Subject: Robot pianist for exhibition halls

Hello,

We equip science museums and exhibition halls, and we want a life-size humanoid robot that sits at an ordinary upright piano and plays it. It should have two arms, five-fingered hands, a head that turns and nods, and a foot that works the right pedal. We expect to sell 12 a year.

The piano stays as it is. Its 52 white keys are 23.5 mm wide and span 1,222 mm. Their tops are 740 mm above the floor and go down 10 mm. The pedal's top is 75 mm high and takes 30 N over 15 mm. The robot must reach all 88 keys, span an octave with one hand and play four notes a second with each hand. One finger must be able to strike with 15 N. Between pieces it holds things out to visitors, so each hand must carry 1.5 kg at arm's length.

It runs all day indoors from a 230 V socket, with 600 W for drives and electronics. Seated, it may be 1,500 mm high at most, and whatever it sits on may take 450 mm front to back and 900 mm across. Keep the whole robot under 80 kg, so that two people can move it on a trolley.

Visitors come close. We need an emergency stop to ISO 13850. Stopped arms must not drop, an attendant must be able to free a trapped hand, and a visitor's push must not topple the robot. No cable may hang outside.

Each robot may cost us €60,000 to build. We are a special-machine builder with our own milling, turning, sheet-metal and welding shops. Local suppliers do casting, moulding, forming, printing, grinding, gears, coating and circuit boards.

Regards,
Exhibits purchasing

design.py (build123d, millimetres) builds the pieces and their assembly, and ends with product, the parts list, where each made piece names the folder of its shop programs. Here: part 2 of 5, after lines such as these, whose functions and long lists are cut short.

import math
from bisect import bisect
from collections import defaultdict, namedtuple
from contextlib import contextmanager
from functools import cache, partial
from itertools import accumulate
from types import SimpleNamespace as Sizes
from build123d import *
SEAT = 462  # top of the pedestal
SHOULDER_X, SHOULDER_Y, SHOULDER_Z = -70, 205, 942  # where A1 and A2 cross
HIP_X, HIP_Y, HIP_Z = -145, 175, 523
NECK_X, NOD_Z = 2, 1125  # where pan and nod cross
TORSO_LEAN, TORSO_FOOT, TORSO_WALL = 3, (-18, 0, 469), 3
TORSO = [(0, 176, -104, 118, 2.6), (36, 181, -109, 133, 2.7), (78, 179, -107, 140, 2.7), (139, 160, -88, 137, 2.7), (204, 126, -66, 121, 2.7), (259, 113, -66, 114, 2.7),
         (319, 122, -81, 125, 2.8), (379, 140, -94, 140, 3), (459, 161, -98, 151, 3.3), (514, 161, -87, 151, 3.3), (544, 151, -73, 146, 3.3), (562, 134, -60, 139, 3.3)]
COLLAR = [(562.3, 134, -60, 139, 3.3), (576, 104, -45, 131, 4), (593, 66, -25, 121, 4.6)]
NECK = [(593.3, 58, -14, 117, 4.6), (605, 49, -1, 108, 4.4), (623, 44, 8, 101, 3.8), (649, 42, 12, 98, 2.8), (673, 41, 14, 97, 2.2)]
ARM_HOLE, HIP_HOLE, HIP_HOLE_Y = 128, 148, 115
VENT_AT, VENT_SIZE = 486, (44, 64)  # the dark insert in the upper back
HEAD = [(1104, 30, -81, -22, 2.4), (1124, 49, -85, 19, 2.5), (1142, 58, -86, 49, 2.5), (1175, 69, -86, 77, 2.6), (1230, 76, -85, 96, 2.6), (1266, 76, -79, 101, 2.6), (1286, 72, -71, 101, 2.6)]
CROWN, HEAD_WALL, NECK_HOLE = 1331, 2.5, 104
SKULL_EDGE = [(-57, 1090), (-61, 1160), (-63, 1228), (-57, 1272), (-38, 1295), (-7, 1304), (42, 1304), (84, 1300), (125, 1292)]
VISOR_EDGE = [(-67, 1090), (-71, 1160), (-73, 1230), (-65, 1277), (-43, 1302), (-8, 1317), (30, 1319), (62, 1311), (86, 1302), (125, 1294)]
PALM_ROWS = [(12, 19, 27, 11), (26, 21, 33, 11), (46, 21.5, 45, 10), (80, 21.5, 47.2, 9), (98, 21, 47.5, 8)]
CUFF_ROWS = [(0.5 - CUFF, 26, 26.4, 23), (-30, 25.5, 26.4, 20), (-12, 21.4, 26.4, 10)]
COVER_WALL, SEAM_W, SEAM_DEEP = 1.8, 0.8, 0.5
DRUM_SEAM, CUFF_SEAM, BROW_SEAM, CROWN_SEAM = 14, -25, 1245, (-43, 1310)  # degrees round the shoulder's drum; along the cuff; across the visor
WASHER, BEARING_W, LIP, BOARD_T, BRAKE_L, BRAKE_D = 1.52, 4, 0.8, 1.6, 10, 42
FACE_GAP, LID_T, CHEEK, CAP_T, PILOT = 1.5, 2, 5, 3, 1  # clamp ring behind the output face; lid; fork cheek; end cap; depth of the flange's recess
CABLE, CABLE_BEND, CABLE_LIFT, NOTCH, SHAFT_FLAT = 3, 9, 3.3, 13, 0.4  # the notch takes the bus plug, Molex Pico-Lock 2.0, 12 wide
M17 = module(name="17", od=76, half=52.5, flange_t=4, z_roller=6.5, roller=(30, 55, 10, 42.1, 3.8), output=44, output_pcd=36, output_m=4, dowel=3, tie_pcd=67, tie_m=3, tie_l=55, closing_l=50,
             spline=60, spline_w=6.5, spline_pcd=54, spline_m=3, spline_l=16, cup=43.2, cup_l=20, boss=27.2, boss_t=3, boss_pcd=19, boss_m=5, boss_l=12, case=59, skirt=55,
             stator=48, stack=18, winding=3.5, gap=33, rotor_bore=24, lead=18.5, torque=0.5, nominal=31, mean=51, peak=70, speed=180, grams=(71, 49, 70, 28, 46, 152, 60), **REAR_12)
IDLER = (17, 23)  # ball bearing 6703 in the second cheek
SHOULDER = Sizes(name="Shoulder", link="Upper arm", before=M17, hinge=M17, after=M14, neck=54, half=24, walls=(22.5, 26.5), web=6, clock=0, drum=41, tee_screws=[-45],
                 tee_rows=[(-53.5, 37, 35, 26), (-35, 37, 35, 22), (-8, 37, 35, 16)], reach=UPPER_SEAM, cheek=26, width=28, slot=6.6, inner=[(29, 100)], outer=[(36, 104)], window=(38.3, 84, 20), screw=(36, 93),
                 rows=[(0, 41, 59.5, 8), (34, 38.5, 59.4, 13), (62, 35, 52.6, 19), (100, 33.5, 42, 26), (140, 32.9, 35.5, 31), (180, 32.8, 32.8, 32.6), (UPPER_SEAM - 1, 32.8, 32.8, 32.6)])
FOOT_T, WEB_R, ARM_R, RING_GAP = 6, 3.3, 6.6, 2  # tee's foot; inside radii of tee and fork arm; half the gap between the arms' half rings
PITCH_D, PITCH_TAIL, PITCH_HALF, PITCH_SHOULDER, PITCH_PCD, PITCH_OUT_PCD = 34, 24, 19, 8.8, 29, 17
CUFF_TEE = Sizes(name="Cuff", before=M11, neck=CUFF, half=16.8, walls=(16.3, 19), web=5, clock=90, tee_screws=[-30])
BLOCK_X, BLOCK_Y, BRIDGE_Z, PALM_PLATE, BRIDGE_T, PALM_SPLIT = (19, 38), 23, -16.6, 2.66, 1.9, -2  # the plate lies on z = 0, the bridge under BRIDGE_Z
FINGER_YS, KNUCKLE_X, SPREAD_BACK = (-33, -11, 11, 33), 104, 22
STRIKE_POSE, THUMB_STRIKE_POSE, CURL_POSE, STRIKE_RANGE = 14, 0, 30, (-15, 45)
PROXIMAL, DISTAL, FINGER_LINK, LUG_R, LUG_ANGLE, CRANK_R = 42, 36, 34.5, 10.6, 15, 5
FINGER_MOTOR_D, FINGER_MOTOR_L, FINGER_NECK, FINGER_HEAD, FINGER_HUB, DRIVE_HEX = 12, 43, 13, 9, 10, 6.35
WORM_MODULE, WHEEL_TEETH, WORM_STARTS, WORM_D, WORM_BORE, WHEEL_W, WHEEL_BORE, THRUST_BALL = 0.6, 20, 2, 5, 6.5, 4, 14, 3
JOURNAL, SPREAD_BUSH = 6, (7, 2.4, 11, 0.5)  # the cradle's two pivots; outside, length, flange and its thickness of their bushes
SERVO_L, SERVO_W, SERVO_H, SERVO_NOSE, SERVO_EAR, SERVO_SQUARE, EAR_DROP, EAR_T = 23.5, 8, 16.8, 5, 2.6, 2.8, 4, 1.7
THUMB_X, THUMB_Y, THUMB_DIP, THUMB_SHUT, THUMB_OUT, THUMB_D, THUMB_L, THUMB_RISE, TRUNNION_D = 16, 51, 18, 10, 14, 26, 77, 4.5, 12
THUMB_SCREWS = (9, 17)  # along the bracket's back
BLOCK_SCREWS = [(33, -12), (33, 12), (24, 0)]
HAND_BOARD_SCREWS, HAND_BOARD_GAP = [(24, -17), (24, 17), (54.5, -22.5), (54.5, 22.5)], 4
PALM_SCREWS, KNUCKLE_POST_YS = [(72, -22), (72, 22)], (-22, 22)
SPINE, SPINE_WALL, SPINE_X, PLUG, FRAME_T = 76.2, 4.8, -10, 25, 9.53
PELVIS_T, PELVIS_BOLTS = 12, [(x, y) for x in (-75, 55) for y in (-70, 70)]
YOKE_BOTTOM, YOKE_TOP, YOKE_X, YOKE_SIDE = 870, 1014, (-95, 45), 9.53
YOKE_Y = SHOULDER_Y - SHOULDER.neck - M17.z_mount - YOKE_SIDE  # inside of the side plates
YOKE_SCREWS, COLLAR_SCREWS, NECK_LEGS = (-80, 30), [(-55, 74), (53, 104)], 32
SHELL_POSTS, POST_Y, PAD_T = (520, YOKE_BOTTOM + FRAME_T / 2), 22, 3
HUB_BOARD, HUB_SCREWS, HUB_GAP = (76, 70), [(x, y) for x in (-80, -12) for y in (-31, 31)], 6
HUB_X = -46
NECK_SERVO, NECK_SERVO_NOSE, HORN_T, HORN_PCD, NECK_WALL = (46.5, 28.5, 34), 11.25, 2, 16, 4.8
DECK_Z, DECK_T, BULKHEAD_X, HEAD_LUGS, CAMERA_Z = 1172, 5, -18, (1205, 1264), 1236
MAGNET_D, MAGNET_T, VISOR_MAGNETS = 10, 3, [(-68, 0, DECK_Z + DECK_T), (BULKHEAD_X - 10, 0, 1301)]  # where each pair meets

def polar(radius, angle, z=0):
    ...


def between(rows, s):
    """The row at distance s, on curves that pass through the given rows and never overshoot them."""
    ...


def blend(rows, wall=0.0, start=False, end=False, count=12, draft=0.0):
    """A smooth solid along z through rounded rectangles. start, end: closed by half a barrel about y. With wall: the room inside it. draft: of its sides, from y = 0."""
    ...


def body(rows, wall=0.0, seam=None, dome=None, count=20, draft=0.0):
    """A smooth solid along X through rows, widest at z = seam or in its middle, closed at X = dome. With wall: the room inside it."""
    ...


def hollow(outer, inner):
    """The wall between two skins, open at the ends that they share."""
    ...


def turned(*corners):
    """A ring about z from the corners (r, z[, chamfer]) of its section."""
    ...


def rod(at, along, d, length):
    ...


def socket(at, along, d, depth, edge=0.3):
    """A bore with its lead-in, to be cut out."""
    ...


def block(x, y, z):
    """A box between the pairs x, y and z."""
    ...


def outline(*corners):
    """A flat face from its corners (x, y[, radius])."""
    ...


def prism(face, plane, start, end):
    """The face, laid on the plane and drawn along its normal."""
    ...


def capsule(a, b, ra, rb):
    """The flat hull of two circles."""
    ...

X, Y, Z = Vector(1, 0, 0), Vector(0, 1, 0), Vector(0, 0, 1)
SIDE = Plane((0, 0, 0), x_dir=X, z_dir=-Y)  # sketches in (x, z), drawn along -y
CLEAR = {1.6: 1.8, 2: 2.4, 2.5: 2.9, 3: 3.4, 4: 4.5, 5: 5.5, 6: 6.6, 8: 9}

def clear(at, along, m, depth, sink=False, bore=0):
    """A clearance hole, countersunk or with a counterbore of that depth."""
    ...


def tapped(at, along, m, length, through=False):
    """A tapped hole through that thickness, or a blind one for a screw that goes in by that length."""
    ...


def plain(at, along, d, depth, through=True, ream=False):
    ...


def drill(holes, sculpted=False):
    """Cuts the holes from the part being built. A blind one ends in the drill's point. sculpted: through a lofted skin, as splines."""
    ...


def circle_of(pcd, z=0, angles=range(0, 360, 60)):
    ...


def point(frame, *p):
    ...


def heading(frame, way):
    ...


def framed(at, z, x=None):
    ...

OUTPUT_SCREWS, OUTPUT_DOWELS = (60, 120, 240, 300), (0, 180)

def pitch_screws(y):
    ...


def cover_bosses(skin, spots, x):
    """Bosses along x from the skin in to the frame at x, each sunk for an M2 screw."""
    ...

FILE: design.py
def make_drum_cover(s):
    """Half of the drum and its neck; the other half is the same piece."""
    half = s.window[0] - 0.5
    with BuildPart() as cover:
        neck = blend(s.tee_rows, count=5)
        add(neck)
        add(rod((0, -half, 0), Y, 2 * s.drum, 2 * half))
        chamfer([e for e in cover.edges().filter_by(GeomType.CIRCLE) if abs(e.radius - s.drum) < 0.01 and abs(abs(e.arc_center.Y) - half) < 0.01], 0.4)
        add(blend([(s.tee_rows[0][0] - 0.5, *s.tee_rows[0][1:]), *s.tee_rows[1:]], COVER_WALL, count=5), mode=Mode.SUBTRACT)
        add(rod((0, -half - 1, 0), Y, 2 * s.drum - 4, 2 * half + 2), mode=Mode.SUBTRACT)
        if s is SHOULDER:
            add(Rot(0, -DRUM_SEAM, 0) * block((s.drum - SEAM_DEEP, s.drum + 1), (-half, half), (-SEAM_W / 2, SEAM_W / 2)), mode=Mode.SUBTRACT)
        cover_bosses(blend(s.tee_rows, COVER_WALL / 2, count=5), [(0, z) for z in s.tee_screws], s.walls[1])
        split(bisect_by=Plane.YZ.offset(0.05))
    return cover.part


# ================================================================ fork: the origin is on the hinge, y; it holds the next roll module at +z
def roll_frame(s):
    """Where the next roll module lies in the fork: the cable notch looks toward the driven arm."""
    return framed((0, 0, s.reach), -Z, -Y)


def fork_stations(s):
    """Inside of the cheek, its first bend, and the start and end of the half ring."""
    return s.hinge.half - PILOT, s.hinge.od / 2 + 1.8, s.reach - s.after.z_end - 0.5, s.reach - s.after.z_mount


def cheek_holes(s, y, angles):
    return [Vector(p.X, y, p.Y) for p in circle_of(s.hinge.output_pcd, 0, angles)]


def fork_arm_holes(s, driven):
    y, _, _, end = fork_stations(s)
    m, n = s.hinge, s.after
    grip = n.z_mount - FACE_GAP - n.tie_m - 0.2
    holes = [*(tapped(p, -Z, n.tie_m, n.tie_l - grip) for p in circle_of(n.tie_pcd, end, (30, 90, 150))), *(tapped((side * s.width / 2, *s.screw), -X * side, 2, 3.5) for side in (1, -1))]
    if driven:
        holes += [clear(p, -Y, m.output_m, CHEEK - PILOT, sink=True) for p in cheek_holes(s, y + CHEEK, OUTPUT_SCREWS)]
        holes += [plain(p, -Y, m.dowel + 0.02, CHEEK - PILOT, ream=True) for p in cheek_holes(s, y + CHEEK, OUTPUT_DOWELS)]
    return holes


def make_fork_arm(s, driven):
    """Drawn on the +y side. The driven arm is screwed to the output flange and carries the cable in a slot; the other holds the idler bearing."""
    y, bend, start, end = fork_stations(s)
    inner, outer, half = s.after.case / 2 + 0.02, s.after.od / 2, s.width / 2
    with BuildPart() as arm:
        side = outline((y, -s.cheek - 1), (y + CHEEK, -s.cheek - 1), (y + CHEEK, bend + 1.5), *((*p, 20) for p in s.outer), (outer, start, ARM_R), (outer, end), (RING_GAP, end), (RING_GAP, start), (inner, start, ARM_R), *s.inner, (y, bend, ARM_R))
        add(prism(side, Plane.YZ, -outer, outer))
        with BuildSketch(SIDE.offset(-y - CHEEK - 1)) as face:
            Circle(s.cheek)
            wing = start + ARM_R
            add(outline((-half, 0), (half, 0), (half, wing, ARM_R), (outer + 1, wing), (outer + 1, end + 1), (-outer - 1, end + 1), (-outer - 1, wing), (-half, wing, ARM_R)))
            fillet([v for v in face.vertices() if abs(abs(v.X) - half) < 0.01 and 0 < v.Y < s.cheek], ARM_R)
        extrude(amount=y + CHEEK + 1, mode=Mode.INTERSECT)
        add([socket((0, 0, end), -Z, 2 * inner, end - start), turned((outer - 0.05, start), (2 * outer, start), (2 * outer, 2 * end), (outer - 0.05, 2 * end))], mode=Mode.SUBTRACT)
        if driven:
            add(socket((0, y, 0), Y, s.hinge.output + 0.04, PILOT), mode=Mode.SUBTRACT)
            add([rod((0, y, 0), Y, s.hinge.output_pcd - 11, CHEEK), prism(capsule((0, 0), (0, start + 7), s.slot / 2, s.slot / 2), SIDE, -y - CHEEK, 0)], mode=Mode.SUBTRACT)
        else:
            add([socket((0, y, 0), Y, IDLER[1] - 0.01, BEARING_W), rod((0, y, 0), Y, IDLER[1] - 2, CHEEK)], mode=Mode.SUBTRACT)
        drill(fork_arm_holes(s, driven))
    return arm.part


def make_slot_grommet(slot):
    """Grips the cable in the driven arm's slot, so that it twists in the hollow shaft and nowhere else."""
    with BuildPart() as grommet:
        with BuildSketch():
            add(outline((-slot / 2 - 0.15, 0.1), (slot / 2 + 0.15, 0.1), (slot / 2 + 0.15, CHEEK - PILOT - 0.1), (-slot / 2 - 0.15, CHEEK - PILOT - 0.1)))
            add(capsule((0, 2.2), (0, CHEEK), CABLE / 2, CABLE / 2), mode=Mode.SUBTRACT)
        extrude(amount=8)
    return grommet.part


def make_end_cap(s):
    """A round cap on each cheek; the two covers close over its rim."""
    r = s.cheek + 1
    with BuildPart() as cap:
        add(turned((0, 0), (r + 1.5, 0), (r + 1.5, 1), (r, 1), (r, CAP_T, 0.4), (0, CAP_T)))
    return cap.part


def make_fork_cover(s):
    """Half of the link's skin; the other half is the same piece."""
    wide, deep, corner = s.window
    window = lambda grow: outline((-wide - grow, -60), (wide + grow, -60), (wide + grow, deep + grow, corner + grow), (-wide - grow, deep + grow, corner + grow))
    last, cheek = s.rows[-1], s.hinge.half - PILOT + CHEEK
    with BuildPart() as cover:
        add(blend(s.rows, start=True, count=32))
        add(prism(window(0), Plane.YZ, -60, 60), mode=Mode.SUBTRACT)
        room = blend([*s.rows[:-1], (last[0] + 1, *last[1:])], COVER_WALL - 0.2, start=True, count=32) - prism(window(COVER_WALL - 0.2), Plane.YZ, -60, 60)
        add([room, rod((0, -cheek + 4, 0), Y, s.hinge.od + 1.4, 2 * cheek - 8)], mode=Mode.SUBTRACT)
        add([rod((0, -70, 0), Y, 2 * s.cheek + 2.4, 140), rod((0, -cheek - 1.15, 0), Y, 2 * s.cheek + 5.6, 2 * cheek + 2.3)], mode=Mode.SUBTRACT)
        cover_bosses(blend(s.rows, 0.8, count=32), [(side * s.screw[0], s.screw[1]) for side in (1, -1)], s.width / 2)
        split(bisect_by=Plane.YZ.offset(0.05))
    return cover.part


# ================================================================ hand: x ahead, y left, z up; the origin is on the pitch axis
AHEAD = Rot(0, 90, 0)  # lays a limb's z along x
SPREAD_X = KNUCKLE_X - SPREAD_BACK
WORM_DROP = (WORM_MODULE * WHEEL_TEETH + WORM_D) / 2  # the motor lies this far under the knuckle
MOTOR_Z, MOTOR_TAIL = BRIDGE_Z / 2, KNUCKLE_X - FINGER_NECK - FINGER_MOTOR_L
KNUCKLE_Z, BRIDGE_BOTTOM = MOTOR_Z + WORM_DROP, BRIDGE_Z - BRIDGE_T
HAND_BOARD_Z = PALM_PLATE + HAND_BOARD_GAP
HAND_BOARD_TOP, HAND_BOARD_EDGE = HAND_BOARD_Z + BOARD_T, [(20, 21), (39, 21), (46, 35), (58, 35)]
TONGUE, TONGUE_T, TRUNNION_SCREWS = THUMB_D / 2 + 0.3, 3, 4
TRUNNION_T = TONGUE - SERVO_H / 2 - 0.3
BRACKET_BACK = 4


def thumb_frame(side):
    return Pos(THUMB_X, side * THUMB_Y, 0) * Rot(0, THUMB_DIP, 0)


def make_cuff():
    with BuildPart() as cuff:
        add(blend(CUFF_ROWS, count=6))
        add(blend([(CUFF_ROWS[0][0] - 0.5, *CUFF_ROWS[0][1:]), CUFF_ROWS[1], (CUFF_ROWS[2][0] + 0.5, *CUFF_ROWS[2][1:])], COVER_WALL - 0.2, count=6), mode=Mode.SUBTRACT)
        add(rod((0, -40, 0), Y, PITCH_D + 1.5, 80), mode=Mode.SUBTRACT)
        add(block((-40, 40), (-40, 40), (CUFF_SEAM, CUFF_SEAM + SEAM_W)) - blend(CUFF_ROWS, SEAM_DEEP, count=6), mode=Mode.SUBTRACT)
        skin = blend(CUFF_ROWS, 0.8, count=6)
        for side in (1, -1):
            at = Vector(side * (CUFF_TEE.walls[1] + 0.1), 0, CUFF_TEE.tee_screws[0])
            add(skin & rod(at, X * side, 7.6, 20))
            drill([clear(at + X * side * 12.4, -X * side, 2, 12.4, bore=10)])
    return cuff.part


def pitch_case_holes():
    return [tapped(p, -Y, 2, 3) for p in pitch_screws(PITCH_SHOULDER)]


def make_pitch_case():
    with BuildPart() as case:
        add([rod((0, 4.2 - PITCH_HALF, 0), Y, PITCH_D, PITCH_HALF - 4.2 + PITCH_SHOULDER), rod((0, PITCH_SHOULDER, 0), Y, PITCH_TAIL, PITCH_HALF - PITCH_SHOULDER)])
        add(rod((0, -PITCH_HALF, 0), Y, 22.1, 10), mode=Mode.SUBTRACT)
        drill(pitch_case_holes())
    return case.part


def lug_screws(y):
    return [Vector(p.X, y, p.Y) for p in circle_of(PITCH_OUT_PCD, 0, range(45, 360, 90))]


def pitch_output_holes():
    return [tapped(p, Y, 2.5, 4) for p in lug_screws(-PITCH_HALF)]


def make_pitch_output():
    with BuildPart() as output:
        add([rod((0, -PITCH_HALF, 0), Y, 28, 4), rod((0, -PITCH_HALF, 0), Y, 22, 9.95), rod((0, -PITCH_HALF, 0), -Y, 7.96, 2)])
        drill(pitch_output_holes())
    return output.part


def thumb_screws(side, y):
    return [Vector((p := point(thumb_frame(side), x, 0, 0)).X, side * y, p.Z) for x in THUMB_SCREWS]


def palm_block_holes():
    lug = BLOCK_Y - PITCH_HALF
    return [*(clear(p, Y, 2.5, lug, sink=True) for p in lug_screws(-BLOCK_Y)), plain((0, -BLOCK_Y, 0), Y, 8, lug, ream=True),
            *(tapped(p, -Y * side, 2.5, 4) for side in (1, -1) for p in thumb_screws(side, BLOCK_Y)),
            *(tapped((x, y, 0), -Z, 2.5, 3.4) for x, y in BLOCK_SCREWS), *(tapped((x, y, BRIDGE_Z), Z, 2.5, 4.1) for x, y in BLOCK_SCREWS[:2])]


def make_palm_block():
    """The root of the palm, with the lug that the pitch actuator turns."""
    x0, x1 = BLOCK_X
    with BuildPart() as part:
        add(block(BLOCK_X, (-BLOCK_Y, BLOCK_Y), (0, BRIDGE_Z)))
        with BuildSketch(SIDE.offset(PITCH_HALF)) as lug:
            Circle(13)
            Polygon((0, 13), (0, -13), (x0, BRIDGE_Z), (x1, BRIDGE_Z), (x1, 0), (x0 - 3, 0), align=None)
            fillet(lug.vertices().sort_by_distance((x0 - 3, 0, 0))[0], WEB_R)
        extrude(amount=BLOCK_Y - PITCH_HALF)
        add(prism(outline((x0 - 1, BRIDGE_Z + 4), (-9, BRIDGE_Z + 4), (-9, -20), (x0 + 6, -20), (x0 + 6, BRIDGE_Z)), SIDE, -30, 30), mode=Mode.SUBTRACT)  # over the shell's shoulder
        drill(palm_block_holes())
    return part.part


def servo_ears(y):
    return [Vector(SPREAD_X + SERVO_NOSE + SERVO_EAR, y), Vector(SPREAD_X + SERVO_NOSE - SERVO_L - SERVO_EAR, y)]


def palm_plate_holes():
    spots = [*(p for y in FINGER_YS for p in servo_ears(y)), *(Vector(*p) for p in (*HAND_BOARD_SCREWS, *PALM_SCREWS))]
    return [*(tapped(p, Z, 2, PALM_PLATE, True) for p in spots), *(clear((SPREAD_X, y, 0), Z, 2, PALM_PLATE) for y in KNUCKLE_POST_YS),
            *(plain((SPREAD_X, y, 0), Z, SPREAD_BUSH[0], PALM_PLATE, ream=True) for y in FINGER_YS)]


def make_palm_plate():
    """Holds the cradles' upper bushes, and carries the spread servos and the hand board. The motors' leads pass its waist, so that no plug goes through a hole."""
    with BuildPart() as plate:
        with BuildSketch():
            half = [(BLOCK_X[0], 21, 1), *((x, y, 3) for x, y in HAND_BOARD_EDGE[1:3]), (60, 38.5, 3), (SPREAD_X, 39, 3), (SPREAD_X + 6.5, 33)]
            add(outline(*((x, -y, *r) for x, y, *r in half), *half[::-1]))
            with Locations([(SPREAD_X, y) for y in FINGER_YS]):
                Circle(9.8)
            with Locations(BLOCK_SCREWS):
                Circle(CLEAR[2.5] / 2, mode=Mode.SUBTRACT)
        extrude(amount=PALM_PLATE)
        drill(palm_plate_holes())
    return plate.part


def knuckle_bridge_holes():
    z = BRIDGE_BOTTOM
    return [*(clear((x, y, z), Z, 2.5, BRIDGE_T, sink=True) for x, y in BLOCK_SCREWS[:2]), *(plain((SPREAD_X, y, z), Z, SPREAD_BUSH[0], BRIDGE_T, ream=True) for y in FINGER_YS),
            *(tapped((x, y, z), Z, 2, BRIDGE_T, True) for x, y in PALM_SCREWS), *(clear((SPREAD_X, y, z), Z, 2, BRIDGE_T, sink=True) for y in KNUCKLE_POST_YS)]


def make_knuckle_bridge():
    """Holds the cradles' lower bushes."""
    with BuildPart() as bridge:
        with BuildSketch(Plane.XY.offset(BRIDGE_BOTTOM)):
            half = [(28, 17, 2), (40, 17, 3), (76, 39.5, 3), (SPREAD_X + 6.5, 39.5, 3)]
            add(outline(*((x, -y, r) for x, y, r in half), *half[::-1]))
            add(outline((44, -9, 4), (72, -14, 4), (72, 14, 4), (44, 9, 4)), mode=Mode.SUBTRACT)
        extrude(amount=BRIDGE_T)
        drill(knuckle_bridge_holes())
    return bridge.part


def make_spread_bush():
    """The flange lies under z = 0."""
    outer, length, flange, thick = SPREAD_BUSH
    with BuildPart() as bush:
        add(turned((JOURNAL / 2 + 0.015, -thick, 0.2), (flange / 2, -thick), (flange / 2, 0), (outer / 2 + 0.01, 0), (outer / 2 + 0.01, length - thick, 0.2), (JOURNAL / 2 + 0.015, length - thick)))
    return bush.part


KNUCKLE_POST = (5, -BRIDGE_Z)


def knuckle_post_holes():
    return [tapped((0, 0, z), way, 2, 3.5) for z, way in ((0, Z), (KNUCKLE_POST[1], -Z))]


def make_knuckle_post():
    """Ties bridge and palm plate together between the cradles, against the keys' push."""
    with BuildPart() as post:
        Cylinder(KNUCKLE_POST[0] / 2, KNUCKLE_POST[1], align=(Align.CENTER, Align.CENTER, Align.MIN))
        drill(knuckle_post_holes())
    return post.part


def make_hand_board():
    with BuildPart() as board:
        with BuildSketch():
            Polygon(*((x, -y) for x, y in HAND_BOARD_EDGE), *HAND_BOARD_EDGE[::-1], align=None)
            with Locations(HAND_BOARD_SCREWS):
                Circle(1.1, mode=Mode.SUBTRACT)
        extrude(amount=BOARD_T)
    return board.part


@cache
def palm_skin(wall=0.0):
    rows = [(PALM_ROWS[0][0] - 0.5 * bool(wall), *PALM_ROWS[0][1:]), *PALM_ROWS[1:-1], (PALM_ROWS[-1][0] + 0.5 * bool(wall), *PALM_ROWS[-1][1:])]
    return AHEAD * blend(rows, wall, count=20)


def palm_shell_holes(way):
    if way > 0:
        return [clear((x, y, PALM_PLATE + 20.5), -Z, 2, 20.5, bore=4) for x, y in PALM_SCREWS]
    return [clear((x, y, BRIDGE_BOTTOM - 2.9), Z, 2, 2.9, sink=True) for x, y in PALM_SCREWS]


def make_palm_shell(side, way):
    """The back (way 1) or the palm (way -1) of the hand, notched for the thumb on that side."""
    front = PALM_ROWS[-1][0]
    with BuildPart() as shell:
        add(palm_skin())
        add(palm_skin(1.5) - block((front - 1.6, front + 1), (-60, 60), (11.5, 30)), mode=Mode.SUBTRACT)  # a wall over the knuckles
        for x, y in PALM_SCREWS:
            if way > 0:
                rib = prism(outline((20, 30), (20, 19), (28, 18), (58, 18), (x, 10), (x, 30)), SIDE.offset(-math.copysign(20.5, y)), -1, 1)
                add([rod((x, y, PALM_PLATE), Z, 7.6, 18.2), palm_skin(0.5) & rib])
            else:
                add(rod((x, y, BRIDGE_BOTTOM), -Z, 7, 2.2))
        drill(palm_shell_holes(way))
        frame = thumb_frame(side)
        add([frame * block((-12, 22.5), (side * (BLOCK_Y - THUMB_Y - 0.5), 0), (-TONGUE - TONGUE_T - 0.5, TONGUE + TONGUE_T + 0.5)), frame * Rot(0, 0, side * THUMB_SHUT) * rod((0, 0, 0), X, THUMB_D + 1.2, 80)], mode=Mode.SUBTRACT)
        split(bisect_by=Plane.XY.offset(PALM_SPLIT + 0.05 * way), keep=Keep.TOP if way > 0 else Keep.BOTTOM)
    return shell.part


def thumb_bracket_holes():
    return [*(clear((x, BLOCK_Y - THUMB_Y, 0), Y, 2.5, BRACKET_BACK) for x in THUMB_SCREWS),
            *(clear((0, y, way * (TONGUE + TONGUE_T)), -Z * way, 2, TONGUE_T) for way in (1, -1) for y in (-TRUNNION_SCREWS, TRUNNION_SCREWS))]


def make_thumb_bracket():
    """A clevis about the thumb's spread axis; turned over, it serves the other hand."""
    back, high = BLOCK_Y - THUMB_Y, TONGUE + TONGUE_T
    with BuildPart() as bracket:
        with BuildSketch(Plane.XY.offset(-high)):
            Circle(7)
            Polygon((-7, 0), (-7, back), (20, back), (20, back + BRACKET_BACK + WEB_R), polar(7, 27), align=None)
        extrude(amount=2 * high)
        add(block((-10, 30), (back + BRACKET_BACK, 10), (-TONGUE, TONGUE)), mode=Mode.SUBTRACT)
        drill(thumb_bracket_holes())
    return bracket.part


def trunnion_holes():
    """The last is the pilot of the square."""
    return [*(tapped((0, y, TRUNNION_T), -Z, 2, TRUNNION_T, True) for y in (-TRUNNION_SCREWS, TRUNNION_SCREWS)), plain((0, 0, TRUNNION_T), -Z, SERVO_SQUARE, TRUNNION_T)]


def make_trunnion(squared=True):
    """The thumb turns on two of these, screwed inside the clevis, so its servo's shaft only drives."""
    with BuildPart() as trunnion:
        add(turned((0, 0), (TRUNNION_D / 2 - 0.025, 0, 0.3), (TRUNNION_D / 2 - 0.025, TRUNNION_T, 0.2), (0, TRUNNION_T)))
        if squared:
            drill(trunnion_holes()[:2])
            Box(SERVO_SQUARE, SERVO_SQUARE, 2 * TRUNNION_T, mode=Mode.SUBTRACT)
    return trunnion.part


def thumb_housing_holes():
    """The trunnions' seats, reamed in one pass, and the screws that draw the cradle against the roof."""
    roof = THUMB_D / 2 - THUMB_RISE - CRADLE_ROOF
    return [plain((0, 0, THUMB_D / 2), -Z, TRUNNION_D + 0.01, THUMB_D, ream=True), *(clear((THUMB_L + x, 0, THUMB_D / 2), -Z, 2.5, roof, bore=2.8) for x in CRADLE_SCREWS)]


def make_thumb_housing():
    """The thumb's thick first link. The spread servo slides in from behind, where the upper trunnion locks it, and the cradle with its motor from ahead."""
    r, end, servo = THUMB_D / 2, THUMB_L - FINGER_NECK, SERVO_L - SERVO_NOSE + 0.15
    tail = end - FINGER_MOTOR_L
    with BuildPart() as housing:
        add(AHEAD * turned((0, -10), (r, -10, 2), (r, end, 0.3), (0, end)))
        add([prism(cradle_section(0.15), Plane.YZ.shift_origin((0, 0, THUMB_RISE)), THUMB_L - CRADLE_REAR - 0.3, end), rod((servo, 0, THUMB_RISE - WORM_DROP), X, FINGER_MOTOR_D + 1, end)], mode=Mode.SUBTRACT)
        add([block((-11, servo), (-SERVO_W / 2 - 0.15, SERVO_W / 2 + 0.15), (-SERVO_H / 2 - 0.15, SERVO_H / 2 + 0.15)), block((-11, 0), (-2.2, 2.2), (0, SERVO_H / 2 + 2.7))], mode=Mode.SUBTRACT)
        add(prism(capsule((tail - 1, -4), (tail - 1, 1), 2, 2), SIDE, -r, r), mode=Mode.SUBTRACT)  # the leads leave sideways with their plugs
        drill(thumb_housing_holes())
    return housing.part


def make_spread_servo(ears):
    """The origin is on the shaft, in the top of the case."""
    with BuildPart() as case:
        add(block((SERVO_NOSE - SERVO_L, SERVO_NOSE), (-SERVO_W / 2, SERVO_W / 2), (-SERVO_H, 0)))
        if ears:
            add(block((SERVO_NOSE - SERVO_L - 5, SERVO_NOSE + 5), (-SERVO_W / 2, SERVO_W / 2), (-EAR_DROP - EAR_T, -EAR_DROP)))
            drill([clear(p - (SPREAD_X, 0, EAR_DROP), -Z, 2, EAR_T) for p in servo_ears(0)])
        add(rod((0, 0, 0), -Z, 4.06, 6), mode=Mode.SUBTRACT)
    return case.part


def make_servo_spline():
    with BuildPart() as spline:
        add(turned((0, -5.97), (2, -5.97), (2, 0.3), (0, 0.3)))
        with BuildSketch():
            Rectangle(SERVO_SQUARE - 0.04, SERVO_SQUARE - 0.04)
        extrude(amount=2.5)
    return spline.part


# ---------------------------------------------------------------- finger: the origin is on the knuckle
CRADLE_HALF, CRADLE_FRONT, CRADLE_REAR, CRADLE_ROOF, CRADLE_SCREWS = 7.7, 9, 28, 3, (-16.5, -24.5)  # the last two: on the thumb only
HEAD_R, HEEL_L, JOURNAL_L, LINK_SLOT, BALL_X, DRIVE_PIN_L = 8.3, 11.5, 2.8, 1.6, 7.5, 16.4
CRADLE_TOP, CRADLE_BOTTOM = CRADLE_HALF - WORM_DROP, -CRADLE_HALF - WORM_DROP
BUSH_SEAT, DRIVE_SEAT, MOTOR_SHAFT = 1.5, DRIVE_HEX - 0.08, (3, 7, 0.5)  # the shaft's diameter, length and flat


def lug_at():
    return Vector((p := polar(LUG_R, LUG_ANGLE)).X, 0, p.Y)


def cradle_section(play=0):
    """Of the thumb's cradle where it sits in the housing, in (y, z): round underneath, and flat on top."""
    half = CRADLE_HALF + play
    corners = [(-half, -WORM_DROP), (-half, CRADLE_ROOF), (half, CRADLE_ROOF), (half, -WORM_DROP)]
    return Face(Wire([*Wire.make_polygon(corners, close=False).edges(), Edge.make_three_point_arc(corners[-1], (0, -WORM_DROP - half), corners[0])]))


def worm_bore():
    """Drilled so far that the thrust ball lies in the cone, and reamed to 0.6 short of it."""
    at, pilot = Vector(-FINGER_NECK, 0, -WORM_DROP), WORM_BORE - 0.2
    depth = FINGER_NECK + BALL_X + THRUST_BALL / 2 / math.sin(math.radians(59)) - 0.3 * pilot
    return plain(at, X, pilot, depth, False), plain(at, X, WORM_BORE, depth - 0.6, ream=True)


def set_screw_hole(thumb):
    at, way = ((sum(CRADLE_SCREWS) / 2, 0, CRADLE_ROOF), -Z) if thumb else ((-FINGER_NECK - 2.5, CRADLE_HALF, -WORM_DROP), -Y)
    return tapped(at, way, 2.5, (CRADLE_ROOF + WORM_DROP if thumb else CRADLE_HALF) - FINGER_MOTOR_D / 2 + 0.2, True)


def cradle_holes(thumb):
    """For the wheel, the link's pin and the motor's set screw; on the thumb also for the housing's screws."""
    half, grip = Y * (FINGER_HEAD / 2), set_screw_hole(thumb)
    return [plain(half, -Y, WHEEL_BORE, FINGER_HEAD, ream=True), plain(lug_at() + half, -Y, 1.98, FINGER_HEAD, ream=True), grip, *(grip._replace(at=Vector(x, 0, CRADLE_ROOF)) for x in CRADLE_SCREWS if thumb)]


def make_cradle(thumb=False):
    """The case of a finger's worm gear, with the seat of its motor. It turns on two journals; the thumb's is screwed into its housing."""
    lug, nose, across = polar(LUG_R, LUG_ANGLE), Vector(BALL_X, -WORM_DROP - 1.6), (-CRADLE_HALF, CRADLE_HALF)
    neck = CRADLE_ROOF if thumb else CRADLE_TOP
    with BuildPart() as cradle:
        with BuildSketch(SIDE) as head:
            add([capsule((0, 0), lug, HEAD_R, 2.3), capsule(nose, lug, 3, 2.3)])
            Polygon((-FINGER_NECK, neck), (-FINGER_NECK, CRADLE_BOTTOM), (-CRADLE_FRONT, CRADLE_BOTTOM), nose + polar(3, 280), lug, (0, neck), align=None)
            fillet(head.vertices().sort_by_distance((-HEAD_R, neck, 0))[0], WEB_R)
        extrude(amount=FINGER_HEAD / 2, both=True)
        add(block((-FINGER_NECK if thumb else -CRADLE_REAR, -CRADLE_FRONT), across, (CRADLE_BOTTOM, CRADLE_TOP)))
        if thumb:
            add(prism(cradle_section(), Plane.YZ, -CRADLE_REAR, -FINGER_NECK))
        else:
            for z, way in ((CRADLE_TOP, Z), (CRADLE_BOTTOM, -Z)):
                add(framed((-SPREAD_BACK, 0, z), way) * turned((0, 0), (JOURNAL / 2 - 0.01, 0), (JOURNAL / 2 - 0.01, JOURNAL_L - 0.4 * (z < CRADLE_TOP), 0.3), (0, JOURNAL_L - 0.4 * (z < CRADLE_TOP))))
            with BuildSketch(Plane.XY.offset(CRADLE_TOP + JOURNAL_L)), Locations((-SPREAD_BACK, 0)):  # broached for the servo's square, through to the motor's seat
                Rectangle(SERVO_SQUARE, SERVO_SQUARE)
            extrude(amount=-JOURNAL_L - CRADLE_HALF, mode=Mode.SUBTRACT)
        add(socket((-CRADLE_REAR, 0, -WORM_DROP), X, FINGER_MOTOR_D + 0.03, CRADLE_REAR - FINGER_NECK), mode=Mode.SUBTRACT)
        add(prism(capsule((0, -4), (0, HEAD_R), LINK_SLOT / 2, LINK_SLOT / 2), Plane.YZ, WHEEL_BORE / 2 + 1, 15), mode=Mode.SUBTRACT)
        drill([*worm_bore(), *cradle_holes(thumb)])
    return cradle.part


def make_knuckle_bush():
    """Its outer face is z = 0; the step clears the worm."""
    bore, seat, length = FINGER_HUB / 2 + 0.025, WHEEL_BORE / 2 + 0.03, (FINGER_HEAD - WHEEL_W) / 2 - 0.05  # pressed in, its bore closes by 0.03
    with BuildPart() as bush:
        add(turned((bore, 0, 0.15), (seat, 0), (seat, BUSH_SEAT, 0.2), (bore + 0.85, BUSH_SEAT), (bore + 0.85, length), (bore, length, 0.15)))
    return bush.part


def make_finger_motor():
    """Encoder, coreless motor and planetary gear in one can, whose front is z = 0."""
    with BuildPart() as motor:
        add(turned((0, -FINGER_MOTOR_L), (FINGER_MOTOR_D / 2, -FINGER_MOTOR_L, 0.5), (FINGER_MOTOR_D / 2, 0, 0.3), (MOTOR_SHAFT[0] / 2 + 0.03, 0), (MOTOR_SHAFT[0] / 2 + 0.03, -6), (0, -6)))
    return motor.part


def motor_shaft_section(play=0):
    d, _, flat = MOTOR_SHAFT
    return Face(Wire.make_circle(d / 2 + play)).split(Plane((d / 2 - flat + play, 0, 0), z_dir=-X))


def make_finger_motor_shaft():
    with BuildPart() as shaft:
        add([rod((0, 0, 0.2), -Z, MOTOR_SHAFT[0], 6.17), prism(motor_shaft_section(), Plane.XY, 0.2, MOTOR_SHAFT[1])])
    return shaft.part


def make_worm():
    """Runs in the cradle on both its collars and thrusts against a ball, so the motor only drives its flat. Its thread is drawn at the pitch circle."""
    collar, thread, end = WORM_BORE / 2 - 0.015, WORM_D / 2 - 0.05, FINGER_NECK + BALL_X - THRUST_BALL / 2 - 0.03
    with BuildPart() as worm:
        add(turned((0, 0.3), (collar, 0.3, 0.2), (collar, FINGER_NECK - 4.5, 0.2), (thread, FINGER_NECK - 4.5), (thread, FINGER_NECK + 4.2), (collar, FINGER_NECK + 4.2, 0.2), (collar, end, 0.3), (0, end)))
        add(prism(motor_shaft_section(0.01), Plane.XY, 0, MOTOR_SHAFT[1] + 0.3), mode=Mode.SUBTRACT)
    return worm.part


def make_worm_wheel():
    """Its teeth are drawn at the pitch circle."""
    with BuildPart() as wheel:
        Cylinder(WORM_MODULE * WHEEL_TEETH / 2, WHEEL_W)
        Cylinder(FINGER_HUB / 2 - 0.01, FINGER_HEAD + 0.5)
        with BuildSketch():
            RegularPolygon(DRIVE_HEX / 2 + 0.01, 6, major_radius=False, rotation=30)
        extrude(amount=FINGER_HEAD, both=True, mode=Mode.SUBTRACT)
    return wheel.part


def make_drive_pin():
    with BuildPart() as pin:
        with BuildSketch():
            RegularPolygon(DRIVE_HEX / 2, 6, major_radius=False)
        extrude(amount=DRIVE_PIN_L / 2, both=True)
    return pin.part


def proximal_holes():
    return [plain((PROXIMAL, -8, 0), Y, 2.95, 16, ream=True)]


def make_proximal():
    """A channel, open underneath, over the cradle's head and the link. Raised fully, it sets its two heels on the cradle: the stop by which the finger finds its zero."""
    half = FINGER_HEAD / 2 + 0.3
    heel = outline((-HEEL_L, CRADLE_TOP), (0, CRADLE_TOP), (0, 6), (-5.5, 6), (-HEEL_L + 0.3, CRADLE_TOP + 2, 0.8))
    with BuildPart() as link:
        add(AHEAD * blend([(0, 8.5, 8.5, 5), (16, 8.3, 8.4, 5.4), (PROXIMAL, 7, 7.6, 4.6)], start=True, end=True, count=5))
        add(Rot(0, -STRIKE_RANGE[0], 0) * prism(heel, SIDE, -CRADLE_HALF + 0.5, CRADLE_HALF - 0.5))
        add(prism(outline((-14, -10), (55, -10), (55, 10), (PROXIMAL - 6.5, 10), (PROXIMAL - 6.5, 5.2), (17, 6.6), (17, 10), (-14, 10)), SIDE, -half, half), mode=Mode.SUBTRACT)
        with BuildSketch(SIDE):
            RegularPolygon(DRIVE_SEAT / 2, 6, major_radius=False, rotation=30)  # broached; it grips the drive pin
        extrude(amount=10, both=True, mode=Mode.SUBTRACT)
        drill(proximal_holes())
    return link.part


def linkage(strike):
    """Seen from the first link: the link's two pins, and the crank's angle."""
    lug = polar(LUG_R, LUG_ANGLE + strike)
    span = lug - Vector(PROXIMAL, 0)
    crank = math.degrees(math.atan2(span.Y, span.X) + math.acos((CRANK_R**2 + span.length**2 - FINGER_LINK**2) / (2 * CRANK_R * span.length)))
    return lug, Vector(PROXIMAL, 0) + polar(CRANK_R, crank), crank


CRANK = polar(CRANK_R, linkage(STRIKE_POSE)[2] + CURL_POSE)
TIP_D, TIP_L = 12.6, 12


def distal_holes():
    return [plain((CRANK.X, -FINGER_HEAD / 2, CRANK.Y), Y, 1.95, FINGER_HEAD, ream=True)]


def make_distal():
    half, neck = FINGER_HEAD / 2, DISTAL - TIP_L
    with BuildPart() as link:
        add([prism(capsule((0, 0), CRANK, 5.9, 2.6), SIDE, -half, half), block((0, 8), (-half, half), (-5, 5))])
        add(block((-9, 5), (-0.85, 0.85), (-9, 0)) - rod((0, -1, 0), Y, 4.6, 2), mode=Mode.SUBTRACT)
        add([AHEAD * blend([(7.6, 6.8, 7.3, 5), (16, 6.6, 6.9, 5.6), (neck, 6.3, 6.3, 6.1)], count=4), AHEAD * turned((0, neck), (4.6, neck), (4.6, DISTAL - 3.5, 1.5), (0, DISTAL - 3.5))])
        drill([plain((0, -half, 0), Y, 3.25, FINGER_HEAD), *distal_holes()])
    return link.part


def make_fingertip():
    with BuildPart() as tip:
        with Locations((DISTAL - TIP_L / 2, 0, 0)):
            Cylinder(TIP_D / 2, TIP_L, rotation=(0, 90, 0))
        fillet(tip.edges().filter_by(GeomType.CIRCLE).sort_by(Axis.X)[-1], 5.5)
        add(AHEAD * turned((0, DISTAL - TIP_L), (4.45, DISTAL - TIP_L), (4.45, DISTAL - 3.5, 1.4), (0, DISTAL - 3.5)), mode=Mode.SUBTRACT)
    return tip.part


LINK_T = 1.21


def finger_link_holes():
    return [plain((x, 0, LINK_T), -Z, 2.03, LINK_T, ream=True) for x in (0, FINGER_LINK)]

def make_finger_link():
    """Curls the outer joint as the knuckle bends."""
    with BuildPart() as link:
        with BuildSketch():
            with Locations((0, 0), (FINGER_LINK, 0)):
                Circle(2)
            with Locations((FINGER_LINK / 2, 0)):
                Rectangle(FINGER_LINK, 2.6)
        extrude(amount=LINK_T)
        drill(finger_link_holes())
    return link.part


# ================================================================ torso: the shells are drawn lying, x up the body and z to the back
UPRIGHT = framed((0, 0, 0), X, Z)
TORSO_AT = Pos(*TORSO_FOOT) * Rot(0, -TORSO_LEAN, 0) * UPRIGHT
DRAFT, LEG_DRAFT = math.tan(math.radians(2)), math.tan(math.radians(3))  # the formed shells leave their tools


@cache
def torso_skin(wall=0.0):
    return body(TORSO, wall, seam=0, count=56, draft=DRAFT)


def shell_point(skin, at, way):
    """Where a line from inside meets the skin."""
    return max((p for p, _ in skin.find_intersection_points(Axis(at, way))), key=lambda p: (p - Vector(at)).dot(way))


@cache
def torso_posts(way):
    """For the back (1) or front (-1): each post's foot on the frame, its length, and the screw's head on the skin."""
    posts = []
    for z, x in zip(SHELL_POSTS, (SPINE_X + way * SPINE / 2, YOKE_X[way > 0])):
        gap = min(abs(shell_point(TORSO_AT * torso_skin(TORSO_WALL), (x, POST_Y, z + rim), X * way).X - x) for rim in (-5, 5))
        outer = shell_point(TORSO_AT * torso_skin(), (x, POST_Y, z), X * way).X
        posts += [(Vector(x, y, z), math.floor(gap - PAD_T + 0.9), Vector(outer - 0.1 * way, y, z)) for y in (-POST_Y, POST_Y)]
    return posts


def torso_holes(way):
    return [clear(point(TORSO_AT.inverse(), head), heading(TORSO_AT.inverse(), -X * way), 4, TORSO_WALL + 1.5, sink=True) for _, _, head in torso_posts(way)]


def torso_openings(way):
    """The middle, diameter and least |y| of each opening that is routed in the sides."""
    arm = point(TORSO_AT.inverse(), SHOULDER_X, 0, SHOULDER_Z), ARM_HOLE, 90
    return [arm] if way > 0 else [arm, (point(TORSO_AT.inverse(), HIP_X, 0, HIP_Z), HIP_HOLE, HIP_HOLE_Y)]


def make_torso_shell(way):
    with BuildPart() as shell:
        add(hollow(torso_skin(), torso_skin(TORSO_WALL)))
        split(bisect_by=Plane.XY.offset(0.15 * way), keep=Keep.TOP if way > 0 else Keep.BOTTOM)
        add([rod(at + Y * side * y, Y * side, d, 120) for at, d, y in torso_openings(way) for side in (1, -1)], mode=Mode.SUBTRACT)
        if way > 0:
            add(prism(vent_outline(0), Plane.XY, 100, 200), mode=Mode.SUBTRACT)
        drill(torso_holes(way), sculpted=True)
    return shell.part


def vent_outline(grow):
    x, y, r = VENT_SIZE[0] / 2 + grow, VENT_SIZE[1] / 2 + grow, 14 + grow
    return Pos(VENT_AT, 0) * outline((-x, -y, r), (x, -y, r), (x, y, r), (-x, y, r))


def make_vent():
    """A slotted insert, bonded into the back from inside."""
    back = between(TORSO, VENT_AT)[3]
    with BuildPart() as vent:
        add([prism(vent_outline(-0.25), Plane.XY, back - TORSO_WALL - 2, back - 0.4), prism(vent_outline(3), Plane.XY, back - TORSO_WALL - 2, back - TORSO_WALL - 0.5)])
        with BuildSketch(Plane.XY.offset(back)), Locations((VENT_AT, 0)), GridLocations(7, 0, 5, 1):
            SlotOverall(44, 3, rotation=90)
        extrude(amount=-8, mode=Mode.SUBTRACT)
    return vent.part


def make_collar(side):
    """Half of the yoke's cover, with two legs down to the top plate."""
    top = COLLAR[-1]
    with BuildPart() as collar:
        add(TORSO_AT * body(COLLAR, count=5))
        add(TORSO_AT * body([(COLLAR[0][0] - 0.3, *COLLAR[0][1:]), COLLAR[1], (top[0] - 2.5, top[1] + 5, top[2] - 3, top[3] + 1.5, top[4])], 2.2, count=5), mode=Mode.SUBTRACT)
        add(TORSO_AT * body([(top[0] - 5, *NECK[0][1:]), (top[0] + 5, *NECK[0][1:])], 4, count=2), mode=Mode.SUBTRACT)
        skin = TORSO_AT * body(COLLAR, 1, count=5)
        for x, y in COLLAR_SCREWS:
            add([rod((x, side * y, YOKE_TOP), Z, 10, 24), skin & rod((x, side * y, YOKE_TOP + 23), Z, 10, 50)])
            drill([clear((x, side * y, YOKE_TOP + 64), -Z, 3, 64, bore=60)])
        split(bisect_by=Plane((0, 0.05 * side, 0), z_dir=Y * side))
    return collar.part


def make_neck():
    """A sleeve on two legs, round the neck's servos."""
    with BuildPart() as neck:
        add(TORSO_AT * hollow(body(NECK, count=24), body(NECK, 2, count=24)))
        skin = TORSO_AT * body(NECK, 1, count=24)
        for side in (1, -1):
            add([rod((NECK_X, side * NECK_LEGS, YOKE_TOP), Z, 9.5, 68), skin & block((NECK_X - 3, NECK_X + 3), (side * NECK_LEGS, side * 70), (YOKE_TOP + 54, YOKE_TOP + 68))])
            drill([clear((NECK_X, side * NECK_LEGS, YOKE_TOP + 68), -Z, 3, 68, bore=64)])
    return neck.part


# ---------------------------------------------------------------- frame
SPINE_BOTTOM, PLUG_SIDE = SEAT + PELVIS_T, SPINE - 2 * SPINE_WALL - 0.3
SPINE_SCREWS = [(SPINE_X + x, side, z) for z in (SPINE_BOTTOM + PLUG / 2, YOKE_BOTTOM - PLUG / 2) for x in (-20, 20) for side in (1, -1)]
TRUNK_HOLE, TRUNK_X, TRUNK_GRIP = 26, SPINE_X + 16, 10
TRUNK = [(3, 2, 7), (1.8, 2, 0), (4, 1, -7)]  # 48 V; 24 V; CAN and USB: diameter, cores and y


def plug_holes(lower):
    return [tapped((x, side * PLUG_SIDE / 2, z), -Y * side, 6, 9) for x, side, z in SPINE_SCREWS if (z < YOKE_BOTTOM - PLUG) == lower]


def add_plug(z, way):
    add(prism(Pos(SPINE_X, 0) * outline(*((a * PLUG_SIDE / 2, b * PLUG_SIDE / 2, 5) for a, b in ((-1, -1), (1, -1), (1, 1), (-1, 1)))), Plane.XY, *sorted((z, z + way * PLUG))))
    add(rod((TRUNK_X, 0, z - way * PELVIS_T), Z * way, TRUNK_HOLE, 2 * PLUG), mode=Mode.SUBTRACT)


def make_trunk_grommet():
    """Guards the trunk's leads and takes their weight."""
    with BuildPart() as grommet:
        add(turned((0, 0), (TRUNK_HOLE / 2 + 0.2, 0, 0.8), (TRUNK_HOLE / 2 + 0.2, TRUNK_GRIP, 0.3), (0, TRUNK_GRIP)))
        add([rod((0, y, 0), Z, d * cores, TRUNK_GRIP) for d, cores, y in TRUNK], mode=Mode.SUBTRACT)
    return grommet.part


def pelvis_plate_holes():
    return [*(tapped((x, y, SEAT), Z, 8, PELVIS_T, True) for x, y in PELVIS_BOLTS), *plug_holes(True)]


def make_pelvis_plate():
    with BuildPart() as plate:
        with BuildSketch(Plane.XY.offset(SEAT)), Locations((SPINE_X, 0)):
            RectangleRounded(164, 174, 17)
        extrude(amount=PELVIS_T)
        add_plug(SPINE_BOTTOM, 1)
        drill(pelvis_plate_holes())
    return plate.part


def spine_holes():
    return [*(clear((x, side * SPINE / 2, z), -Y * side, 6, SPINE_WALL) for x, side, z in SPINE_SCREWS),
            *(tapped((SPINE_X + way * SPINE / 2, y, SHELL_POSTS[0]), -X * way, 4, SPINE_WALL, True) for way in (1, -1) for y in (-POST_Y, POST_Y))]


def make_spine():
    with BuildPart() as spine:
        with BuildSketch(Plane.XY.offset(SPINE_BOTTOM)), Locations((SPINE_X, 0)):
            Rectangle(SPINE, SPINE)
            Rectangle(SPINE - 2 * SPINE_WALL, SPINE - 2 * SPINE_WALL, mode=Mode.SUBTRACT)
        extrude(amount=YOKE_BOTTOM - SPINE_BOTTOM)
        drill(spine_holes())
    return spine.part


def edge_holes(z):
    return [tapped((x, side * YOKE_Y, z), -Y * side, 5, 20 - YOKE_SIDE) for x in YOKE_SCREWS for side in (1, -1)]


def yoke_base_holes():
    return [*plug_holes(False), *edge_holes(YOKE_BOTTOM + FRAME_T / 2), *(tapped((x, y, YOKE_BOTTOM + FRAME_T), -Z, 3, 6) for x, y in HUB_SCREWS),
            *(tapped((YOKE_X[way > 0], y, SHELL_POSTS[1]), -X * way, 4, 8) for way in (1, -1) for y in (-POST_Y, POST_Y))]


def make_yoke_base():
    with BuildPart() as plate:
        add(block(YOKE_X, (-YOKE_Y, YOKE_Y), (YOKE_BOTTOM, YOKE_BOTTOM + FRAME_T)))
        add_plug(YOKE_BOTTOM, -1)
        drill(yoke_base_holes())
    return plate.part


def shoulder_frame(side):
    """z points out along A1 and x down."""
    return framed((SHOULDER_X, side * SHOULDER_Y, SHOULDER_Z), Y * side, -Z)


def yoke_side_holes():
    return [*(tapped((SHOULDER_X + p.Y, SHOULDER_Z + p.X, YOKE_SIDE), -Z, M17.tie_m, YOKE_SIDE, True) for p in circle_of(M17.tie_pcd)),
            *(clear((x, z, YOKE_SIDE), -Z, 5, YOKE_SIDE) for x in YOKE_SCREWS for z in (YOKE_BOTTOM + FRAME_T / 2, YOKE_TOP - FRAME_T / 2))]


def make_yoke_side():
    """Drawn flat: its x and y are the robot's x and z."""
    with BuildPart() as plate:
        with BuildSketch():
            add(outline((YOKE_X[0] + 5, YOKE_BOTTOM, 4), (YOKE_X[1], YOKE_BOTTOM, 4), (YOKE_X[1], YOKE_TOP, 4), (YOKE_X[0] + 5, YOKE_TOP, 4), (-122, SHOULDER_Z + 25, 30), (-122, SHOULDER_Z - 25, 30)))
        extrude(amount=YOKE_SIDE)
        add(socket((SHOULDER_X, SHOULDER_Z, YOKE_SIDE), -Z, M17.case + 0.04, YOKE_SIDE), mode=Mode.SUBTRACT)
        drill(yoke_side_holes())
    return plate.part


def servo_screws():
    """On the neck servo's back face, from its shaft."""
    return [(x, y) for x in (8, 32) for y in (-11, 11)]


def yoke_top_holes():
    return [*edge_holes(YOKE_TOP - FRAME_T / 2), *(tapped((x, side * y, YOKE_TOP), -Z, 3, FRAME_T, True) for x, y in (*COLLAR_SCREWS, (NECK_X, NECK_LEGS)) for side in (1, -1)),
            *(clear((NECK_X + x, y, YOKE_TOP), -Z, 2.5, FRAME_T) for x, y in servo_screws())]


def make_yoke_top():
    with BuildPart() as plate:
        with BuildSketch(Plane.XY.offset(YOKE_TOP - FRAME_T)):
            x, y = COLLAR_SCREWS[1]  # ears behind the side plates
            half = [(YOKE_X[0] + 7, YOKE_Y), (YOKE_X[1] + 0.5, YOKE_Y), (YOKE_X[1] + 0.5, y + 7, 4), (x + 7, y + 7, 6), (x + 7, YOKE_Y - 15, 10), (YOKE_X[1], YOKE_Y - 35)]
            add(outline(*((x, -y, *r) for x, y, *r in half), *half[::-1]))
            with Locations((-48, 0)):  # the neck's cables pass here
                RectangleRounded(50, 110, 12, mode=Mode.SUBTRACT)
        extrude(amount=FRAME_T)
        drill(yoke_top_holes())
    return plate.part


def make_hub_board():
    with BuildPart() as board:
        with BuildSketch():
            Rectangle(*HUB_BOARD)
            with Locations([(x - HUB_X, y) for x, y in HUB_SCREWS]):
                Circle(1.6, mode=Mode.SUBTRACT)
        extrude(amount=BOARD_T)
    return board.part


# ================================================================ neck and head
HORN_Z = NECK_SERVO[2] / 2 + HORN_T
PAN_Z = YOKE_TOP + NECK_SERVO[2] + HORN_T  # face of the pan servo's horn
NOD_SCREWS = [(x, z) for x in (4, 28) for z in (-6, 6)]  # on the servo's flank
NECK_CORNER, YOKE_BAR, YOKE_BEND_R = 5, (3.1, 25.4), 4.7
DECK_SCREWS = [(NECK_X + x, y) for x in (-8, 8) for y in (-6, 6)]


def neck_servo_holes():
    return [*(tapped((x, y, -NECK_SERVO[2] / 2), Z, 2.5, 4) for x, y in servo_screws()), *(tapped((x, NECK_SERVO[1] / 2, z), -Y, 2.5, 3.3) for x, z in NOD_SCREWS)]


def make_neck_servo():
    """The origin is in the middle of its shaft, z; the case runs to +x."""
    length, width, height = NECK_SERVO
    with BuildPart() as case:
        with Locations((length / 2 - NECK_SERVO_NOSE, 0, 0)):
            Box(length, width, height)
        chamfer(case.edges().filter_by(Axis.Z), 1)
        Cylinder(4.03, height, mode=Mode.SUBTRACT)
        drill(neck_servo_holes())
    return case.part


def neck_horn_holes(idler):
    return [tapped(p, -Z * way, 2, HORN_T - 0.05, True) for way in (1, -1)[: 1 + idler] for p in circle_of(HORN_PCD, way * HORN_Z, range(45, 360, 90))]


def make_neck_horn(idler):
    with BuildPart() as horn:
        Cylinder(4, NECK_SERVO[2] + 0.2 * idler - 0.2 * (not idler))
        add([rod((0, 0, way * HORN_Z), -Z * way, d, t) for way in (1, -1)[: 1 + idler] for d, t in ((20.5, HORN_T - 0.05), (8, 3))])
        drill(neck_horn_holes(idler))
    return horn.part


def neck_bracket_holes():
    x = NECK_SERVO[1] / 2
    return [*(clear(p, -Z, 2, NECK_WALL)._replace(sink=5.8) for p in circle_of(HORN_PCD, NECK_WALL, range(45, 360, 90))), *(clear((x + NECK_WALL, y, NOD_Z - PAN_Z - down), -X, 2.5, NECK_WALL) for down, y in NOD_SCREWS)]


def make_neck_bracket():
    """Stands on the pan servo's horn and holds the nod servo."""
    x, t, top = NECK_SERVO[1] / 2, NECK_WALL, NOD_Z - PAN_Z + 2
    with BuildPart() as bracket:
        add(prism(outline((-11, 0), (x + t, 0, NECK_CORNER + t), (x + t, top), (x, top), (x, t, NECK_CORNER), (-11, t)), SIDE, -12, 12))
        drill(neck_bracket_holes())
    return bracket.part


def head_yoke_holes():
    top = DECK_Z - NOD_Z
    return [*(clear((p.X, side * (HORN_Z + YOKE_BAR[0]), p.Y), -Y * side, 2, YOKE_BAR[0]) for side in (1, -1) for p in circle_of(HORN_PCD, 0, range(45, 360, 90))),
            *(tapped((x - NECK_X, y, top), -Z, 3, YOKE_BAR[0], True) for x, y in DECK_SCREWS)]


def make_head_yoke():
    """A stirrup over the nod servo."""
    y, t, top, r = HORN_Z, YOKE_BAR[0], DECK_Z - NOD_Z, YOKE_BEND_R
    with BuildPart() as yoke:
        add(prism(outline((y, -11), (y + t, -11), (y + t, top, r + t), (-y - t, top, r + t), (-y - t, -11), (-y, -11), (-y, top - t, r), (y, top - t, r)), Plane.YZ, -YOKE_BAR[1] / 2, YOKE_BAR[1] / 2))
        drill(head_yoke_holes())
    return yoke.part


@cache
def head_skin(wall=0.0):
    return UPRIGHT * body(HEAD, wall, dome=CROWN, count=32)


def beyond(edge):
    """All that lies ahead of and above an edge of the head."""
    curve = Edge.make_spline([Vector(*p) for p in edge])
    rest = Wire.make_polygon([edge[-1], (edge[-1][0], 1400), (-150, 1400), (-150, edge[0][1]), edge[0]], close=False)
    return prism(Face(Wire([curve, *rest.edges()])), SIDE, -100, 100)


def neck_room():
    return rod((NECK_X - 2, 0, HEAD[0][0] - 5), Z, NECK_HOLE, 62)


def make_skull(side):
    lugs = [block((BULKHEAD_X + 4, BULKHEAD_X + 14), (side * 18, side * 90), (z - 4, z + 4)) for z in HEAD_LUGS]  # behind the bulkhead
    with BuildPart() as skull:
        add(hollow(head_skin(), head_skin(HEAD_WALL) - lugs))
        add([beyond(SKULL_EDGE), neck_room()], mode=Mode.SUBTRACT)
        split(bisect_by=Plane((0, 0.05 * side, 0), z_dir=Y * side))
        drill([plain((BULKHEAD_X + 4, side * 23, z), X, 2.2, 10) for z in HEAD_LUGS])
    return skull.part


def make_visor():
    """The band over face and crown. It lifts off its magnets, for the camera and the skull's screws."""
    with BuildPart() as visor:
        add(hollow(head_skin(), head_skin(HEAD_WALL)))
        add(beyond(VISOR_EDGE), mode=Mode.INTERSECT)
        for at, lean in (((-75, 0, BROW_SEAM), 0), ((CROWN_SEAM[0], 0, CROWN_SEAM[1]), 50)):
            add(Pos(at) * Rot(0, lean, 0) * block((-40, 40), (-90, 90), (0, SEAM_W)) - head_skin(1), mode=Mode.SUBTRACT)
        (x, _, z), crown = VISOR_MAGNETS
        add([head_skin(1) & block((-100, x + 8), (-8, 8), (z, z + 6)), head_skin(1) & rod(crown, Z, 15, 40)])
        add([rod(at, Z, MAGNET_D + 0.3, MAGNET_T) for at in VISOR_MAGNETS], mode=Mode.SUBTRACT)
        add(rod((0, 0, CAMERA_Z), -X, 10, 100), mode=Mode.SUBTRACT)  # for the camera
    return visor.part
